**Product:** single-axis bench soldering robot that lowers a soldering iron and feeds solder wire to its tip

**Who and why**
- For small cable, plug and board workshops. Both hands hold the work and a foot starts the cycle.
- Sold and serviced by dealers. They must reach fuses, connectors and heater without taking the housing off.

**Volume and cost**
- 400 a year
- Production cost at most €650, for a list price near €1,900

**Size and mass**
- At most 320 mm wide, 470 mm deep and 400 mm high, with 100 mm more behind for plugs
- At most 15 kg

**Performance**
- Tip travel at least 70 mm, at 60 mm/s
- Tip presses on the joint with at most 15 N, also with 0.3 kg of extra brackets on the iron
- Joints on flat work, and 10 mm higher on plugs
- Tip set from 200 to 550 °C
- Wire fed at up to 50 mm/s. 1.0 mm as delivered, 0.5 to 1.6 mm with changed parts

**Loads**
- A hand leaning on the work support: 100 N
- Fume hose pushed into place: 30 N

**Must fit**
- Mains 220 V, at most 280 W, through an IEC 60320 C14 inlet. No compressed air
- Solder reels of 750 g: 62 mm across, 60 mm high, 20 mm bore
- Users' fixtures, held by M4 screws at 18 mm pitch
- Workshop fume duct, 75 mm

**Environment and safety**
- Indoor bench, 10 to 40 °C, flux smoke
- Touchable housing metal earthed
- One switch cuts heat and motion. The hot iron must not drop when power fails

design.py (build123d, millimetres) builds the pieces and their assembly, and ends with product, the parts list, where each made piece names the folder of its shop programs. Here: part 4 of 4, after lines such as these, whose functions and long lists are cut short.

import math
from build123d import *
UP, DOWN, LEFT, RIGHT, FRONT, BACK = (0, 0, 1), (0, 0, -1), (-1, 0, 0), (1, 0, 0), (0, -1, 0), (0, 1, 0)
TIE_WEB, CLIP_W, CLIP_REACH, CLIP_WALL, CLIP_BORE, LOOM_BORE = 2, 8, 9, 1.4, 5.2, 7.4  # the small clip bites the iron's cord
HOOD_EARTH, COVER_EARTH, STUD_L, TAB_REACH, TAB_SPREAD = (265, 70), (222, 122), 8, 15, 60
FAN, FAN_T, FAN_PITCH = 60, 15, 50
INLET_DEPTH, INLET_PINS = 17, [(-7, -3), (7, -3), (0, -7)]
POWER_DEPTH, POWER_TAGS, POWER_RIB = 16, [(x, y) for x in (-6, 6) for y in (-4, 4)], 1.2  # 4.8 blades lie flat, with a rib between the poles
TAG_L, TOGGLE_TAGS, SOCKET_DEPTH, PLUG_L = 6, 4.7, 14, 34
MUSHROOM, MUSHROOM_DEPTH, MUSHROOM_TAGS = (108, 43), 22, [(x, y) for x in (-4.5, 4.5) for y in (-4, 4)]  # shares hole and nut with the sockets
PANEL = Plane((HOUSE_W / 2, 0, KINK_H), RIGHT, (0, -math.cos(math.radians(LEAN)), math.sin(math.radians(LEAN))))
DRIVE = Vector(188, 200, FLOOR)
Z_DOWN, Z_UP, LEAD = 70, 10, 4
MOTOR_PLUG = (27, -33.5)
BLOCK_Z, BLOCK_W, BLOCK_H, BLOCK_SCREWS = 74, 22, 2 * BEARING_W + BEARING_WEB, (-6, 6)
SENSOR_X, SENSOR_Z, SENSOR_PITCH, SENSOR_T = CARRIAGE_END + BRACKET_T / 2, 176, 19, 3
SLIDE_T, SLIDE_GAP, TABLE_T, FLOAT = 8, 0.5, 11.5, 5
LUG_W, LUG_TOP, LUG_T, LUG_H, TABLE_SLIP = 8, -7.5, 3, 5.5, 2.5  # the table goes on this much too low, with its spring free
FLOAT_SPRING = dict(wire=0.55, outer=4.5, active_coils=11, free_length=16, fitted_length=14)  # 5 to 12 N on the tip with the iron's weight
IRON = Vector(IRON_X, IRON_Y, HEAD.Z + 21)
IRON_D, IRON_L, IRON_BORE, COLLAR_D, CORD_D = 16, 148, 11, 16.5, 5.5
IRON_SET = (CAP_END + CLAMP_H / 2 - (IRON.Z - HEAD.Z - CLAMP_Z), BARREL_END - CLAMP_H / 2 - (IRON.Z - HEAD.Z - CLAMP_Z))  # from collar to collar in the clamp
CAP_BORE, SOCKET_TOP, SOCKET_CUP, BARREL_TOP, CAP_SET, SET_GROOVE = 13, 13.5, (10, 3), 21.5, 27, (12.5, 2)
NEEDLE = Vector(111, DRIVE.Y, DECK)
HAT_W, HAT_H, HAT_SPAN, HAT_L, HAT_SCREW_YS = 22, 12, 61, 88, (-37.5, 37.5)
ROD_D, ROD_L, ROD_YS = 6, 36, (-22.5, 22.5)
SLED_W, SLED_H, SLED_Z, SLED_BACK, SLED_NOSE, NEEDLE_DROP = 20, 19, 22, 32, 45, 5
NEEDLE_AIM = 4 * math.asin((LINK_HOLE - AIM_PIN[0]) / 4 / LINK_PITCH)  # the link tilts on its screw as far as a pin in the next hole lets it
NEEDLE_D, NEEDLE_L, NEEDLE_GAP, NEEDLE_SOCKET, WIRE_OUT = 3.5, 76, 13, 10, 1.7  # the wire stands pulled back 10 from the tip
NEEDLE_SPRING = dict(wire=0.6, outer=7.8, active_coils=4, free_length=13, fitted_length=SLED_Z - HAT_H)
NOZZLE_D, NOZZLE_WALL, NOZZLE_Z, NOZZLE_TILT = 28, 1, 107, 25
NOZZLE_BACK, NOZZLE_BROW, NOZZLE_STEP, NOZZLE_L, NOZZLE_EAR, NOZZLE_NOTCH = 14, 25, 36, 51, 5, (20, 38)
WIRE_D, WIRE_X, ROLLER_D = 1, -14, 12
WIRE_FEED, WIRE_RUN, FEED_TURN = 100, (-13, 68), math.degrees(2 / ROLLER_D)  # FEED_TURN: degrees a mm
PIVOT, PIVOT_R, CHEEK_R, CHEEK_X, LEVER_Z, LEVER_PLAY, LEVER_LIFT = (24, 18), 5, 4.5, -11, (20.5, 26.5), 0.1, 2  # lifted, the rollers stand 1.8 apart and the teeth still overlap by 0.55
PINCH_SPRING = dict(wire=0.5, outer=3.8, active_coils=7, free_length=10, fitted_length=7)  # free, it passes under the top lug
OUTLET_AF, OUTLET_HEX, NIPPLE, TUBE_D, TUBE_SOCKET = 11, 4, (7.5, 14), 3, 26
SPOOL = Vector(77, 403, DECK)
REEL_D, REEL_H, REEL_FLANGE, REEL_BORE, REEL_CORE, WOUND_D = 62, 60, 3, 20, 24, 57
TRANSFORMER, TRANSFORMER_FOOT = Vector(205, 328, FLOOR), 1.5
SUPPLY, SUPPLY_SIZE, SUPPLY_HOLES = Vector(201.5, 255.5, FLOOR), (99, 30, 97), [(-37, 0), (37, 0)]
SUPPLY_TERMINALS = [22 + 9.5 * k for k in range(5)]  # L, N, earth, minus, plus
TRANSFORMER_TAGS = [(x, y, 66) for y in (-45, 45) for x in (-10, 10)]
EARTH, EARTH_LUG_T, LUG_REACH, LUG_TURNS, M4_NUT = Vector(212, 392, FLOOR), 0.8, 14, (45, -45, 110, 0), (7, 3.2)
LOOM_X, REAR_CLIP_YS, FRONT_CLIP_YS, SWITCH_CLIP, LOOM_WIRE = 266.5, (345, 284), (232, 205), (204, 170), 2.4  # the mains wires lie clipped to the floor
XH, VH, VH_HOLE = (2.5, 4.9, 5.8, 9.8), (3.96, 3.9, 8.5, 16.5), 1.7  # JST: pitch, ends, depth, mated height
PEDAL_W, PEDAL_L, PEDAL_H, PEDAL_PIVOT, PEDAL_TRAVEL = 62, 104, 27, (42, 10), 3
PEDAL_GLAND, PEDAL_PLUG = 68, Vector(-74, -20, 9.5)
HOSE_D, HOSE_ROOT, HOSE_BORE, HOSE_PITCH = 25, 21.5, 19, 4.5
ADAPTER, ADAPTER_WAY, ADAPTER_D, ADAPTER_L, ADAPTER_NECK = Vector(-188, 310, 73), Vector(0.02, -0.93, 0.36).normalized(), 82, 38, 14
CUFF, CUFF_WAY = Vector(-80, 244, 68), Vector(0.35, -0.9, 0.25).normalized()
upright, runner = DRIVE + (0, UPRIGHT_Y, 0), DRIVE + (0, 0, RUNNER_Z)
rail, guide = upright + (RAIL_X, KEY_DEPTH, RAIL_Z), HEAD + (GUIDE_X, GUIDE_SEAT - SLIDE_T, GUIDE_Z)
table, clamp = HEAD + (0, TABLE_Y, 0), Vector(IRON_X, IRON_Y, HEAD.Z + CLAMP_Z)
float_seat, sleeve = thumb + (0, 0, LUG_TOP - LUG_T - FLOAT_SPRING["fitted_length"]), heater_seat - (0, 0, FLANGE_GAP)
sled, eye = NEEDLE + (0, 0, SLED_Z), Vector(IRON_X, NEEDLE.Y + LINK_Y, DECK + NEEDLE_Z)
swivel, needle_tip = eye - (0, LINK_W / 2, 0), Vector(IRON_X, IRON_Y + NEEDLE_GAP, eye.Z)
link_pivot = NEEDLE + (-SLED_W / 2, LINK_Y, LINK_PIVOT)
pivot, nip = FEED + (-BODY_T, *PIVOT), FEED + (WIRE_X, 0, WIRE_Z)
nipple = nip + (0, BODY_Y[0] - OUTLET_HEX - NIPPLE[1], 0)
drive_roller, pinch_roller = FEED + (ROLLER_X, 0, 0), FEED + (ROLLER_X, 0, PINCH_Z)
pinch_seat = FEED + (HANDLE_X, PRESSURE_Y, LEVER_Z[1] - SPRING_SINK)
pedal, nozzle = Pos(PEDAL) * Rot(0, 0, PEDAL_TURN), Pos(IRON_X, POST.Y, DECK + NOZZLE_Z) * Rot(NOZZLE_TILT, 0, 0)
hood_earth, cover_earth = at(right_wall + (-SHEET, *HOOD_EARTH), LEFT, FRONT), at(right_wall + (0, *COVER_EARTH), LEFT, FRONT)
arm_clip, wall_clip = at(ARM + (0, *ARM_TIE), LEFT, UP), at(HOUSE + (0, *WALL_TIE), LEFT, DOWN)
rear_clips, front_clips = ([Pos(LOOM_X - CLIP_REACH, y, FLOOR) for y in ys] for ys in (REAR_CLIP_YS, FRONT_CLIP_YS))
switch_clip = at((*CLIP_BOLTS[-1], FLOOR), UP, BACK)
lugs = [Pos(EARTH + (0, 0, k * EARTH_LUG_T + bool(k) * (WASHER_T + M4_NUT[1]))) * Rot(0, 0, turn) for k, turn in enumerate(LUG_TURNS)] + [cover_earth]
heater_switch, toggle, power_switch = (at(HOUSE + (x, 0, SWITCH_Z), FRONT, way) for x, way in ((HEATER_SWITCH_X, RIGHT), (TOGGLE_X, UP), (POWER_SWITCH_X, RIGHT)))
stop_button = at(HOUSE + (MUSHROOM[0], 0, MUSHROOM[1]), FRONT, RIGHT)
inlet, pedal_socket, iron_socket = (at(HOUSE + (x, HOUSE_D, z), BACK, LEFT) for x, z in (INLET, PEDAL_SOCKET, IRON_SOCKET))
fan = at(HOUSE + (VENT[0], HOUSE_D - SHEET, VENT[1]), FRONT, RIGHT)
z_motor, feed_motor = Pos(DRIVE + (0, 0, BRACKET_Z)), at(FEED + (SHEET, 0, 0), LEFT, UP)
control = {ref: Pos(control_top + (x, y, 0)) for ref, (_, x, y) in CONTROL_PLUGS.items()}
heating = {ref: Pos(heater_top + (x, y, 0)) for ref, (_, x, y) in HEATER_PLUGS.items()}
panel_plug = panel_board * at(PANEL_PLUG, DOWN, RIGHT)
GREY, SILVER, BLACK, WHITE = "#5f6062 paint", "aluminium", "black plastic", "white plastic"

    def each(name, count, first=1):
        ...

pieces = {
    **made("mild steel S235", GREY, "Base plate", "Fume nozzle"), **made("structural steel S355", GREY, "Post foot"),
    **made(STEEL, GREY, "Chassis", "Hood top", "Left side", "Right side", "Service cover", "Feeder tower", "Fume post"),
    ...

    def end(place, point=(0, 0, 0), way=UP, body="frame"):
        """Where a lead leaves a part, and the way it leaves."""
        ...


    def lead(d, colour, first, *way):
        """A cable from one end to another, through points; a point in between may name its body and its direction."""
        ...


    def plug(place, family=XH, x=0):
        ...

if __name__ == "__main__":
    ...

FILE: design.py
    def cores(colours, place, tag, spacing, out, way, header):
        """Single wires side by side, from a part's tags to the poles of a header."""
        steps = [k - (len(colours) - 1) / 2 for k in range(len(colours))]
        return [lead(1.2, colour, end(place, Vector(tag) + Vector(spacing) * k, out), *[(x + k, y + k, z + k) for x, y, z in way], plug(header, XH, k * XH[0]))
                for colour, k in zip(colours, steps)]

    def eye_of(clip, bore=CLIP_BORE):
        return clip * Pos(CLIP_REACH, 0, bore / 2 + CLIP_WALL)

    def clipped(clips, bore, angle, wire=LOOM_WIRE):
        """Through the clips toward their -y, at that angle round the eye."""
        places = [eye_of(clip, bore) * Rot(0, -angle, 0) for clip in (clips[0], clips[-1])]
        return [end(place, ((bore - wire) / 2 - 0.005, s * CLIP_W / 2, 0), FRONT) for place, s in zip(places, (1, -1))]

    def back_through(stops):
        return [(body, point, -way) for body, point, way in stops[::-1]]

    def terminal(k, side=0):
        return end(Pos(SUPPLY), (SUPPLY_SIZE[0] / 2 + 4, side * 1.3, SUPPLY_TERMINALS[k]), RIGHT)

    BROWN, BLUE, GREEN, RED, YELLOW, SHEATH = (f"{colour} plastic" for colour in ("#6b3e1e", "#1f4fb0", "#7fb519", "#c0281e", "#e0c020", "grey"))
    live_in, neutral_in, earth_in = (end(inlet, (*p, -INLET_DEPTH - TAG_L), DOWN) for p in INLET_PINS)
    neutral_out, live_out, neutral_feed, live_feed = (end(power_switch, (*p, -POWER_DEPTH - TAG_L), DOWN) for p in POWER_TAGS)
    heat_out, heat_feed = (end(heater_switch, (x, 0, -17), DOWN) for x in (-3.5, 3.5))
    live_stop, neutral_stop, live_cut, neutral_cut = (end(stop_button, (*p, -MUSHROOM_DEPTH - TAG_L), DOWN) for p in MUSHROOM_TAGS)
    winding = [end(Pos(TRANSFORMER), p, FRONT if p[1] < 0 else BACK) for p in TRANSFORMER_TAGS]
    earth = [end(place, (LUG_REACH, 0, 1.5), RIGHT) for place in lugs]
    blades = [end(hood_earth * Rot(0, 0, s * TAB_SPREAD / 2), (TAB_REACH, 0, 2.4), RIGHT) for s in (-1, 1)]
    arm_eye, wall_eye = (eye_of(clip).position for clip in (arm_clip, wall_clip))
    rear, front = ({angle: clipped(clips, bore, angle) for angle in range(0, 360, 30)} for clips, bore in ((rear_clips, CLIP_BORE), (front_clips, LOOM_BORE)))
    spare = [(140 + 19 * math.cos(k * math.pi / 2), 429 + 1.6 * (k - 2), 118 + 20 * math.sin(k * math.pi / 2)) for k in range(2, 8)]
    hank = [(-52 + 13 * math.sin(1.1 * k) + (16 + k % 3 * 2) * math.cos(k * math.pi / 3), 135 + (62 - k % 5 * 5) * math.sin(k * math.pi / 3), 3 + 0.7 * k) for k in range(3, 28)]
    wraps = [(-48 + 21 * math.cos(k * math.pi / 2), 128 - 2.2 * k, 15 + 12.5 * math.sin(k * math.pi / 2)) for k in range(2, 15)]

    # Rails: mains 220 V 1.3 A from the fused inlet through the two-pole power switch, then the two-pole mushroom button: each cuts drives and heat.
    #   24 V 3.2 A from the power supply to control J1, its minus earthed; 5 V 0.5 A from the control board's converter for logic, display and sensor.
    #   42 V 3.8 A from the transformer, behind the heater switch, to heater J1; a full bridge makes 36 V 4.2 A at 400 kHz of it, and trips at 8 A.
    # Only a held pedal lowers the head; when it is let go, the wire stops and the head lifts. After a power cut the first press lifts it to the home sensor.
    # Z motor: driver U3, 1.5 A, control J2; on a stall that it reports, set at 100 N, the head lifts. Feed motor: driver U4, 1.5 A, J3. Home sensor: J4.
    # Keys and display: J5. Feed toggle: J6. Pedal socket: J7. Fan, 24 V 0.1 A: J8. Heater board: J9 to its J3.
    #   J8 has a third, empty pole, so that the plugs of pedal and thermocouple beside it don't go onto 24 V.
    # Heater: heater J2, iron socket, iron cord, heater socket. Thermocouple: screened type K wire all the way from there to heater J4.
    # There are no brakes and no encoders. Inlet, supply, tip, hood and service cover are earthed on the earth screw.
    # The hood goes on unwired; its leads are pushed on through the service window. Each blade takes one lead.
    # Mains leads end in insulated push-on terminals, and the sheathed cables have as many cores as their plugs have poles
    cables = [
        lead(CORD_D, "black rubber", end(Pos(IRON), (0, 0, -SOCKET_TOP - SOCKET_CUP[1]), UP, "barrel"), ("barrel", IRON + (0, 0, 2), UP), ("barrel", (102, 96, 325)),
             ("carriage", (102, 128, 340)), ("carriage", (105, 190, 342)), ("carriage", (108, 240, 336)), ("carriage", (109, 260, 318), DOWN), ("carriage", (110, 238, 301)),
             ("carriage", (112, 196, 292)), ("carriage", (116, 170, 265), DOWN), ("carriage", arm_eye - (0, 5, 0), BACK), ("carriage", arm_eye + (0, 5, 0), BACK),
             ("carriage", (113, 236, 227)), (107, 266, 204), (110, 306, 188), (121, 344, 185), ("frame", wall_eye - (0, 5, 0), BACK), ("frame", wall_eye + (0, 5, 0), BACK),
             (127, 408, 166), *spare, (176, 464, 96), (208, 478, 106), end(iron_socket, (0, 0, 2 + PLUG_L))),
        lead(TUBE_D, WHITE, end(Pos(nipple), (0, TUBE_SOCKET, 0), FRONT), ("frame", nipple, FRONT), (89, 255, 68), (60, 272, 68), (32, 245, 68), (28, 203, 68), (46, 184, 69), (70, 190, 78),
             ("link", (91, 192, 86)), ("link", needle_tip + (0, NEEDLE_L, 0), FRONT), end(Pos(needle_tip), (0, NEEDLE_L - NEEDLE_SOCKET, 0), BACK, "link")),
        lead(WIRE_D, "zinc steel", ("frame", (SPOOL.X + (WOUND_D + WIRE_D) / 2, SPOOL.Y, nip.Z), FRONT), end(Pos(nip), (0, WIRE_RUN[1], 0), BACK, "wire")),
        lead(WIRE_D, "zinc steel", end(Pos(needle_tip), (0, NEEDLE_L, 0), FRONT, "link"), end(Pos(needle_tip), (0, -WIRE_OUT, 0), BACK, "link")),
        lead(4, "black rubber", end(pedal, (0, PEDAL_GLAND, PEDAL_PIVOT[1]), BACK), (-108, 150, 9), (-84, 146, 5), *hank, *wraps, (-70, 60, 4), end(Pos(PEDAL_PLUG), (0, PLUG_L, 0), BACK)),
        lead(2.4, BROWN, live_in, (260, 374, 36), *rear[330], *front[300], (257, 178, 35), live_feed),
        lead(2.4, BLUE, neutral_in, (252, 374, 40), *rear[90], *front[240], (254, 176, 29), neutral_feed),
        lead(2.4, GREEN, earth_in, (243, 387, 36), (249, 397, 22), (236, 410, 22), earth[0]),
        lead(2.4, GREEN, earth[1], (238, 375, 27), (257, 368, 28), *rear[210], (262, 265, 28), ("frame", (269, 255, 48), UP), terminal(2, -1)),
        lead(2.4, GREEN, earth[3], (244, 394, 32), (260, 388, 44), (260, 359, 63), blades[1]),
        lead(2.4, GREEN, earth[4], (262, 319, 134), (270, 310, 116), (272, 323, 104), (270, 346, 94), blades[0]),
        lead(1.6, GREEN, earth[2], (204, 414, 41), (208, 397, 89), end(iron_socket, (1.8, -3.1, -SOCKET_DEPTH), DOWN)),
        lead(1.5, GREEN, terminal(2, 1), ("frame", terminal(2, 1)[1] + (5, 0, 4.75), UP), terminal(3, 1)),
        lead(2.4, BROWN, terminal(0, 1), (265, 249, 36), *front[60], (258, 182, 42), live_cut),
        lead(2.4, BLUE, terminal(1, -1), (268, 252, 41), *front[0], (267, 179, 46), neutral_cut),
        lead(2.4, BROWN, live_out, ("frame", (232, 168, 49.5), (10.5, 0, 15)), live_stop),
        lead(2.4, BLUE, neutral_out, ("frame", (232, 175, 49.5), (10.5, 0, 31)), neutral_stop),
        lead(2.4, BROWN, terminal(0, -1), (261, 251, 40), *front[120], (246, 183, 25), *back_through(clipped([switch_clip], CLIP_BORE, 90)), (184, 164, 28), heat_feed),
        lead(2.4, BROWN, heat_out, (179, 164, 28), *clipped([switch_clip], CLIP_BORE, 330), (247, 185, 22), *back_through(front[180]), (260, 262, 29), (248, 287, 54), (201, 273, 81), winding[0]),
        lead(2.4, BLUE, winding[1], ("frame", (224, 275, 84), RIGHT), (257, 274, 69), (266, 265, 56), terminal(1, 1)),
        lead(2.8, YELLOW, winding[2], (192, 389, 99), (189, 395, 125), (179, 394, 162), plug(heating["J1"], VH, -2)),
        lead(2.8, YELLOW, winding[3], (211, 389, 98), (203, 396, 124), (183, 388, 161), plug(heating["J1"], VH, 2)),
        lead(2, BLACK, terminal(3, -1), (266, 250, 84), (265, 243, 132), (251, 242, 154), plug(control["J1"], XH, -1.25)),
        lead(2, RED, terminal(4), (267, 252, 91), (264, 248, 126), (254, 245, 150), plug(control["J1"], XH, 1.25)),
        lead(4, SHEATH, end(z_motor, (MOTOR_PLUG[0], 0, MOTOR_PLUG[1]), RIGHT), (233, 204, 36), (235, 219, 118), (225, 241, 163), (184, 238, 161), plug(control["J2"])),
        lead(4, SHEATH, end(feed_motor, (MOTOR_PLUG[0], 0, MOTOR_PLUG[1]), RIGHT), (140, 308, 116), (142, 308, 149), (158, 310, 154), plug(control["J3"])),
        *cores((RED, YELLOW, BLACK), Pos(upright), (SENSOR_X + SENSOR_PITCH / 2 + 2.7, -SENSOR_T / 2, SENSOR_Z), (0, 0, 1.3), RIGHT,
               [(224, 230, 192), (210, 243, 180), (187, 249, 160)], control["J4"]),
        lead(4.5, SHEATH, plug(panel_plug), (227, 184, 116), (261, 174, 139), (265, 203, 172), (237, 221, 176), (213, 237, 161), plug(control["J5"])),
        lead(3.5, SHEATH, end(toggle, (0, 0, -18), DOWN), (201, 166, 49), (230, 183, 102), (229, 224, 158), plug(control["J6"])),
        lead(2.5, SHEATH, end(pedal_socket, (3.6, 0, -SOCKET_DEPTH), DOWN), (248, 391, 125), (249, 385, 150), (246, 326, 155), plug(control["J7"])),
        *cores((RED, BLACK), fan, (12, -FAN / 2 + 1.5, FAN_T), (1.3, 0, 0), UP, [(231, 390, 166), (229, 328, 162)], control["J8"] * Pos(-XH[0] / 2, 0, 0)),
        lead(1.2, SHEATH, plug(control["J9"]), (205, 319, 149), plug(heating["J3"])),
        lead(4.5, SHEATH, end(iron_socket, (0, 3.1, -SOCKET_DEPTH), DOWN), (219, 393, 121), (217, 394, 157), (230, 384, 163), plug(heating["J2"], VH)),
        lead(3, SHEATH, end(iron_socket, (-3.6, 0, -SOCKET_DEPTH), DOWN), (236, 390, 105), (254, 385, 107), (264, 376, 130), (254, 346, 157), plug(heating["J4"])),
    ]

    # ------------------------------------------------------------ order of assembly

    def put(what, way=None, travel=30):
        return {"put": [what] if isinstance(what, str) else what, **({"from": list(way), "travel": travel} if way else {})}

    def group(name, *steps):
        return {"group": name, "steps": list(steps)}

    outward, inward = tuple(PANEL.z_dir), tuple(-PANEL.z_dir)
    control_connectors = each("Connector 2", 2) + each("Connector 3", 3) + each("Connector 4", 2) + ["Connector 6-1", "Connector 10-1"]
    heater_connectors = ["Connector 2-3", "Connector 6-2", "Power connector-1", "Iron connector-1"]
    # The mains loom comes with its clips on. Bearing nut, all set screws in metal, shoulder screws, lever handle and the screws of the Z drive and head go in with medium thread locker.
    order = [
        put("Base plate-1"), put(each("Foot", 4), DOWN), put(each("Foot screw", 4), DOWN),
        group("chassis", put("Chassis-1"), put(each("Fan stud", 4), FRONT), put("Flange nut-1", RIGHT, 10), put("Flange nut-2", LEFT, 10),
              put("Fan-1", FRONT), put(each("Fan nut", 4), FRONT), put(["Mains inlet-1", "Pedal socket-1", "Iron socket-1"], BACK), put(each("Socket nut", 2), FRONT)),
        put("@chassis", UP), put("Earth screw-1", DOWN), put("Earth lug-1", UP, 15), put("Lock washer-1", UP), put("Earth nut-1", UP),
        *[put(name, UP, 10) for name in each("Earth lug", 3, 2)], put("Lock washer-2", UP), put("Earth nut-2", UP),
        put(each("Cord clip", 3, 3) + each("Loom clip", 2), UP), put(each("Loom screw", 5), UP),
        group("spindle", put("Bearing block-1"), put(["Inner ring-2", "Outer ring-2"], DOWN), put(["Inner ring-1", "Outer ring-1"], DOWN),
              put(["Lead screw-1", "Lead nut-1"], UP), put("Bearing nut-1", DOWN), put("Bearing retainer-1", DOWN), put(each("Retainer screw", 2), DOWN),
              put("Coupling-1", DOWN), put("Coupling screw-2", RIGHT)),
        group("Z drive", put("Upright-1"), put("Z rail-1", FRONT), put(each("Z rail screw", 6), FRONT), put("Z runner-1", UP, 80), put(each("Buffer", 2), FRONT),
              put(each("Stop pin", 2), FRONT), put("Home sensor-1", FRONT), put(each("Sensor screw", 2), FRONT),
              put("@spindle", FRONT), put(each("Block screw", 2), BACK), put("Motor bracket-1", FRONT, 50), put(each("Block screw", 2, 3), BACK),
              put(["Stepper motor-1", "Stepper rotor-1"], DOWN, 60), put(each("Z motor screw", 4), UP), put("Coupling screw-1", RIGHT),
              put("Z carriage-1", UP, 80), put(each("Runner screw", 4), FRONT), put(each("Flange screw", 4), UP),
              put("Home flag-1", RIGHT), put(each("Flag screw", 2), RIGHT)),
        put("@Z drive", UP), put(each("Upright screw", 3), DOWN),
        put("Transformer-1", UP, 200), put(each("Lock washer", 4, 5), UP), put(each("Transformer screw", 4), UP),
        put("Power supply-1", UP, 200), put(each("Supply screw", 2), DOWN),
        group("shelf", put("Shelf-1"), put(each("Standoff", 8), DOWN, 12), put(each("Shelf nut", 2), BACK, 10)),
        put("@shelf", LEFT, 150), put(each("Shelf foot screw", 2), UP), put(each("Shelf lip screw", 2), FRONT),
        group("control", put("Control board-1"), put(control_connectors, UP)),
        group("inverter", put("Heater board-1"), put(heater_connectors, UP), put("Heat sink-1", UP), put(each("Sink screw", 2), DOWN),
              put(each("Mosfet", 4), UP), put(each("Mosfet screw", 4), FRONT, 12)),
        put("@control", UP, 90), put("@inverter", UP, 90), put(each("Board screw", 8), UP),
        group("panel", put("Panel board-1"), put(each("Key switch", 6) + ["Display-1"], outward), put("Panel connector-1", inward)),
        group("hood", put("Hood top-1"), put(each("Weld standoff", 6), inward), put("Right side-1", DOWN), put("Earth stud-1", LEFT), put("Left side-1", DOWN),
              put(each("Hood nut", 4), UP, 10), put("Clip nut-1", RIGHT), put(each("Service nut", 4), LEFT), put("Earth tab-1", LEFT), put("Lock washer-3", LEFT), put("Earth nut-3", LEFT),
              put("Keypad-1", inward), put("@panel", inward), put(each("Panel screw", 6), inward), put("Bezel-1", outward),
              put("Heater switch-1", FRONT), put(["Power switch-1", "Power lens-1"], FRONT), put("Feed toggle-1", BACK), put("Toggle nut-1", FRONT),
              put("Mushroom button-1", FRONT, 40), put("Socket nut-3", BACK, 40)),
        group("lever", put("Pinch lever-1"), group("pinch roller", put("Pinch roller-1"), put("Feed gear-2", LEFT)), put("@pinch roller", LEFT),
              put("Shoulder screw-2", LEFT), put("Lever handle-1", FRONT), put("Pinch spring-1", UP)),
        group("drive roller", put("Drive roller-1"), put("Feed gear-1", LEFT)), group("outlet", put("Outlet nozzle-1"), put("Tube screw-1", RIGHT)),
        group("feeder", put("Feeder tower-1"), put(each("Tower nut", 2), UP, 10), put(["Stepper motor-2", "Stepper rotor-2"], RIGHT, 50), put("Feeder body-1", LEFT),
              put(each("Feed motor screw", 4), LEFT), put("Inlet guide-1", BACK, 40), put("@drive roller", LEFT), put("Roller screw-1", UP, 45),
              {"put": ["@lever"], "path": [[0, 0, 0.3], [-30, 0, 0]]}, put("Shoulder screw-1", LEFT), put("Pressure screw-1", UP), put("@outlet", FRONT),
              put("Feeder cover-1", LEFT), put(each("Cover screw", 2), BACK), put("Lock screw-1", LEFT)),
        put("@feeder", LEFT, 60), put(each("Tower screw", 2), DOWN), put("Solder wire-1", BACK, 90),
        group("cord end", put("Iron cap-1"), put("Heater socket-1", DOWN), put("Cord grommet-1", UP), put("Gland nut-1", UP)),
        group("iron", put("Iron barrel-1"), put("@cord end", UP), put("Iron cap screw-1", FRONT), put("Heat break-1", DOWN), put("Iron neck-1", DOWN),
              put("Heater-1", DOWN, 110), put("Tip-1", DOWN), put("Tip sleeve-1", DOWN, 50), put("Tip nut-1", DOWN, 60)),
        group("slide", put("Slide base-1"), put("Float rail-1", FRONT), put(each("Float rail screw", 2), FRONT), put("Float runner-1", DOWN, 50)),
        # The lug passes over the free spring; the thumb screw then draws the table up against it
        group("head", put("Slide table-1"), put("Float spring-1", BACK), {"put": ["@slide"], "path": [[0, 0, TABLE_SLIP], [0, 30, 0]]},
              put("Lock nut-1", UP), put("Thumb screw-1", UP), put(each("Table screw", 4), FRONT),
              put("Iron clamp-1", FRONT), put(each("Clamp washer", 2), FRONT), put(each("Clamp foot screw", 2), FRONT),
              put("Cross plate-1", BACK), put(each("Slide screw", 4), BACK), put("Arm-1", RIGHT), put(each("Cross screw", 2), RIGHT),
              put("Striker-1", LEFT), put(each("Striker screw", 2), LEFT), put("Striker pad-1", DOWN)),
        put("Arm spacer-1", LEFT), put("@head", LEFT), put(each("Arm screw", 2), LEFT),
        put("@iron", FRONT), put("Clamp cap-1", FRONT), put(each("Clamp screw", 2), FRONT),
        group("needle carriage", put("Needle carriage-1"), put("Push pin-1", UP, 40), put(each("Ball bushing", 2), UP), put(each("Bushing cap", 2), UP), put(each("Cap screw", 4), UP),
              put("Aim pin-1", LEFT), put("Needle link-1", LEFT), put("Link screw-1", LEFT), put("Needle clamp-1", FRONT), put("Swivel screw-1", FRONT)),
        group("rods", put("Hat bracket-1"), put(each("Guide rod", 2), UP), put(each("Rod washer", 2, 3), DOWN), put(each("Rod foot screw", 2), DOWN)),
        put("@rods", LEFT), put(each("Hat screw", 2), UP), put(each("Needle spring", 2), UP, 40), put("@needle carriage", UP, 40),
        put(each("Rod washer", 2), UP, 10), put(each("Rod top screw", 2), UP, 10),
        put("Stop stand-1", LEFT), put(each("Stand screw", 2), UP), put("Stop block-1", UP), put(each("Stop screw", 2), LEFT),
        put("Needle-1", FRONT), put("Needle screw-1", UP),
        group("fume post", put("Post foot-1"), put("Fume post-1", UP), put("Fume nozzle-1", (0, -math.cos(math.radians(NOZZLE_TILT)), -math.sin(math.radians(NOZZLE_TILT)))),
              put("Hose ring-1", LEFT), put(each("Ring screw", 2), LEFT), put(each("Ring nut", 2), RIGHT, 10)),
        put("@fume post", LEFT, 80), put(each("Post washer", 2), UP), put(each("Post screw", 2), UP),
        put("Reel bracket-1", UP), put(each("Reel screw", 2), UP), put("Reel spindle-1", UP), put("Thrust washer-1", UP, 110), put("Reel hub-1", UP, 110),
        put(["Reel-1", "Solder winding-1"], UP, 110), put("Reel collar-1", UP, 50), put("Lock screw-2", LEFT),
        put("Work rest-1", FRONT), put(each("Rest screw", 2), UP), put(each("Tie mount", 2), UP), put(each("Tie screw", 2), UP),
        put("@hood", UP, 290), put(each("Hood screw", 4), DOWN), put("Side screw-1", LEFT), put("Side screw-2", RIGHT),
        group("cover", put("Service cover-1"), put("Earth stud-2", LEFT), put("Earth lug-5", LEFT), put("Lock washer-4", LEFT), put("Earth nut-4", LEFT)),
        put("@cover", RIGHT), put(each("Service screw", 4), RIGHT),
        put(each("Cord clip", 2), LEFT), put(each("Clip screw", 2), LEFT), put("Iron plug-1", BACK),
        put(["Pedal base-1", "Treadle-1"], UP), put("Pedal plug-1", UP), put(["Fume hose-1", "Hose adapter-1", "Hose cuff-1"], UP),
    ]

    def joint(name, kind, on, moves, point, axis, span=None, **more):
        return {"name": name, "type": kind, "on": on, "moves": moves, "at": list(point), "axis": list(axis), **({"range": list(span)} if span else {}), **more}

    def spring(copy, lower, point, upper, data):
        return {"copy": copy, "from": [lower, list(point)], "to": [upper, list(point + (0, 0, data["fitted_length"]))]}

    _, treadle_pin, treadle_axis = end(pedal, (0, *PEDAL_PIVOT), RIGHT)
    product = {
        "name": "Single-axis soldering robot",
        "yearly": 400,
        "pieces": pieces,
        "bodies": {
            "frame": ["Base plate-1"],
            "carriage": ["Z carriage-1", "Z runner-1", "Lead nut-1", *each("Runner screw", 4), *each("Flange screw", 4), "Home flag-1", *each("Flag screw", 2),
                         "Arm spacer-1", "Arm-1", *each("Arm screw", 2), "Striker-1", *each("Striker screw", 2), "Striker pad-1", "Cord clip-1", "Clip screw-1",
                         "Cross plate-1", *each("Cross screw", 2), "Slide base-1", *each("Slide screw", 4), "Float rail-1", *each("Float rail screw", 2), "Float spring-1"],
            "iron": ["Slide table-1", "Float runner-1", *each("Table screw", 4), "Thumb screw-1", "Lock nut-1", "Iron clamp-1", *each("Clamp washer", 2),
                     *each("Clamp foot screw", 2), "Clamp cap-1", *each("Clamp screw", 2)],
            "barrel": ["Iron barrel-1", "Iron cap-1", "Iron cap screw-1", "Gland nut-1", "Cord grommet-1", "Heater socket-1", "Heat break-1", "Iron neck-1",
                       "Heater-1", "Tip-1", "Tip sleeve-1", "Tip nut-1"],
            "screw": ["Lead screw-1", *each("Inner ring", 2), "Bearing nut-1", "Coupling-1", *each("Coupling screw", 2), "Stepper rotor-1"],
            "needle": ["Needle carriage-1", *each("Ball bushing", 2), *each("Bushing cap", 2), *each("Cap screw", 4), "Push pin-1", "Link screw-1", "Aim pin-1"],
            "link": ["Needle link-1", "Needle clamp-1", "Swivel screw-1", "Needle-1", "Needle screw-1"],
            "drive roller": ["Stepper rotor-2", "Drive roller-1", "Roller screw-1", "Feed gear-1"],
            "lever": ["Pinch lever-1", "Lever handle-1", "Shoulder screw-2"],
            "pinch roller": ["Pinch roller-1", "Feed gear-2"],
            "wire": ["Solder wire-1"],
            "reel": ["Reel hub-1", "Reel-1", "Solder winding-1"],
            "treadle": ["Treadle-1"],
        },
        "joins": [
            *[["Hood top-1", side, "weld"] for side in ("Left side-1", "Right side-1")],  # TIG corner seams, ground flush
            ["Fume nozzle-1", "Fume post-1", "weld"], ["Fume post-1", "Post foot-1", "weld"],  # TIG
            *[[name, "Hood top-1", "weld"] for name in each("Weld standoff", 6)],  # stud welds
            *[[name, "Chassis-1", "weld"] for name in each("Fan stud", 4)], ["Earth stud-1", "Right side-1", "weld"], ["Earth stud-2", "Service cover-1", "weld"],
            *[[name, "Left side-1", "press"] for name in each("Hood nut", 3) + ["Clip nut-1"]], *[[name, "Right side-1", "press"] for name in ["Hood nut-4"] + each("Service nut", 4)],
            *[[name, "Chassis-1", "press"] for name in each("Flange nut", 2)], *[[name, "Feeder tower-1", "press"] for name in each("Tower nut", 2)],
            *[[name, "Shelf-1", "press"] for name in each("Standoff", 8) + each("Shelf nut", 2)], *[[name, "Upright-1", "press"] for name in each("Stop pin", 2)],
            ["Feed gear-1", "Drive roller-1", "press"], ["Feed gear-2", "Pinch roller-1", "press"], ["Inlet guide-1", "Feeder body-1", "press"],
            ["Push pin-1", "Needle carriage-1", "press"], ["Aim pin-1", "Needle carriage-1", "press"], ["Reel-1", "Reel hub-1", "rests"],
            ["Mains inlet-1", "Chassis-1", "snap"], ["Heater switch-1", "Hood top-1", "snap"], ["Power switch-1", "Hood top-1", "snap"], ["Striker pad-1", "Striker-1", "snap"],
            ["Bezel-1", "Hood top-1", "glue"],  # adhesive tape
            *[[name, "Control board-1", "solder"] for name in control_connectors],
            *[[name, "Heater board-1", "solder"] for name in heater_connectors + each("Mosfet", 4)],
            *[[name, "Panel board-1", "solder"] for name in each("Key switch", 6) + ["Display-1", "Panel connector-1"]],
        ],

        "joints": [
            joint("Z", "slide", "frame", "carriage", rail, UP, (-Z_DOWN, Z_UP)),
            joint("Z screw", "hinge", "frame", "screw", DRIVE + (0, 0, BLOCK_Z), UP),
            joint("float", "slide", "carriage", "iron", guide, UP, (0, FLOAT)),
            joint("iron height", "slide", "iron", "barrel", clamp, UP, IRON_SET, holds_by=["Clamp cap-1", "Iron barrel-1"]),
            joint("needle", "slide", "frame", "needle", sled, UP, (-NEEDLE_DROP, 0)),
            joint("needle aim", "hinge", "needle", "link", link_pivot, RIGHT, (0, math.degrees(NEEDLE_AIM)), holds_by=["Link screw-1", "Needle link-1"]),
            joint("feed", "hinge", "frame", "drive roller", drive_roller, RIGHT),
            joint("wire", "slide", "frame", "wire", nip, FRONT, (0, WIRE_FEED), comes_out=True),
            joint("lever", "hinge", "frame", "lever", pivot, LEFT, (0, LEVER_LIFT)),
            joint("pinch", "hinge", "lever", "pinch roller", pinch_roller, RIGHT),
            joint("reel", "hinge", "frame", "reel", SPOOL, UP),
            joint("pedal", "hinge", "frame", "treadle", treadle_pin, treadle_axis, (0, PEDAL_TRAVEL), holds_by=["Pedal base-1", "Treadle-1"]),  # its own spring returns it
        ],
        "stops": [
            {"joint": "Z", "at": -Z_DOWN, "between": ["Z runner-1", "Buffer-1"]}, {"joint": "Z", "at": Z_UP, "between": ["Z runner-1", "Buffer-2"]},
            {"joint": "float", "at": 0, "between": ["Thumb screw-1", "Slide base-1"]}, {"joint": "float", "at": FLOAT, "between": ["Slide table-1", "Slide base-1"]},
            {"joint": "iron height", "at": IRON_SET[0], "between": ["Iron cap-1", "Iron clamp-1"]}, {"joint": "iron height", "at": IRON_SET[1], "between": ["Heat break-1", "Iron clamp-1"]},
            *[{"joint": "needle aim", "at": angle, "between": ["Needle link-1", "Aim pin-1"]} for angle in (0, math.degrees(NEEDLE_AIM))],
            {"joint": "needle", "at": 0, "between": ["Needle carriage-1", "Stop block-1"]}, {"joint": "needle", "at": -NEEDLE_DROP, "between": ["Push pin-1", "Hat bracket-1"]},
            {"joint": "lever", "at": LEVER_LIFT, "between": ["Pinch lever-1", "Feeder body-1"]},
        ],
        "couples": [
            {"follows": "Z screw", "drive": "Z", "ratio": -360 / LEAD, "between": ["Lead screw-1", "Lead nut-1"], "unit": True},
            {"follows": "wire", "drive": "feed", "ratio": 1 / FEED_TURN, "between": ["Solder wire-1", "Drive roller-1"], "friction": True},
            {"follows": "pinch", "drive": "feed", "ratio": -1, "between": ["Feed gear-2", "Feed gear-1"]},
        ],
        "followers": [{"joint": "needle", "between": ["Push pin-1", "Striker pad-1"], "toward": 1}, {"joint": "float", "between": ["Tip-1", "Work rest-1"], "toward": -1}],
        "springs": [
            spring("Float spring-1", "iron", float_seat, "carriage", FLOAT_SPRING),
            spring("Pinch spring-1", "lever", pinch_seat, "frame", PINCH_SPRING),
            *[spring(name, "frame", NEEDLE + (0, y, HAT_H), "needle", NEEDLE_SPRING) for name, y in zip(each("Needle spring", 2), ROD_YS)],
        ],
        "drives": [
            {"joint": "Z", "by": ["Stepper motor-1", "Stepper rotor-1"], "rated": 100, "peak": 200, "speed": 60, "brake": False},
            {"joint": "feed", "by": ["Stepper motor-2", "Stepper rotor-2"], "rated": 0.2, "peak": 0.35, "speed": 480, "brake": False},
        ],
        "tools": [{"on": "Tip-1", "at": list(IRON - (0, 0, IRON_L)), "payload_kg": 0.3}],  # estimated: optional brackets on the iron
        "cables": cables,
        "order": order,
        "show": [
            {"move": {"iron height": -15, "needle aim": 10}, "seconds": 0.7},
            {"move": {"pedal": PEDAL_TRAVEL}, "seconds": 0.3},
            {"move": {"Z": -Z_DOWN}, "seconds": 1.6},  # the pedal stays held
            {"move": {"feed": 14 * FEED_TURN, "reel": -28}, "seconds": 0.5},  # tins the tip
            {"move": {"feed": 4 * FEED_TURN}, "seconds": 0.4},
            {"move": {"feed": 30 * FEED_TURN, "reel": -60}, "seconds": 0.9},  # feeds the joint
            {"move": {"feed": 20 * FEED_TURN}, "seconds": 0.3},
            {"move": {"Z": Z_UP, "pedal": 0}, "seconds": 1.7},
            {"move": {"Z": 0}, "seconds": 0.4},
        ],
        "beside": ["Pedal base-1", "Treadle-1", "Pedal plug-1", "Fume hose-1", "Hose adapter-1", "Hose cuff-1"],
        "spec": {"grams": 13000, "volts": 220, "watts": 280, "hot": {"Tip-1": 350, "Heater-1": 350},  # as set; it can be set from 200 to 550
                 "loads": [{"on": "Tip-1", "newtons": 10, "way": list(UP)}, {"on": "Work rest-1", "newtons": 100, "way": list(DOWN)},
                           {"on": "Fume nozzle-1", "newtons": 30, "way": list(FRONT)}],  # tip force, a leaning hand, the hose pushed in
                 "flows": [{"of": "air", "in": list((nozzle * Pos(0, 2 - NOZZLE_BROW)).position), "out": list((nozzle * Pos(0, NOZZLE_BACK - 2)).position), "bore": HOSE_BORE},
                           {"of": "air", "in": list(CUFF + CUFF_WAY * 10), "out": list(ADAPTER), "bore": 12}]},
    }
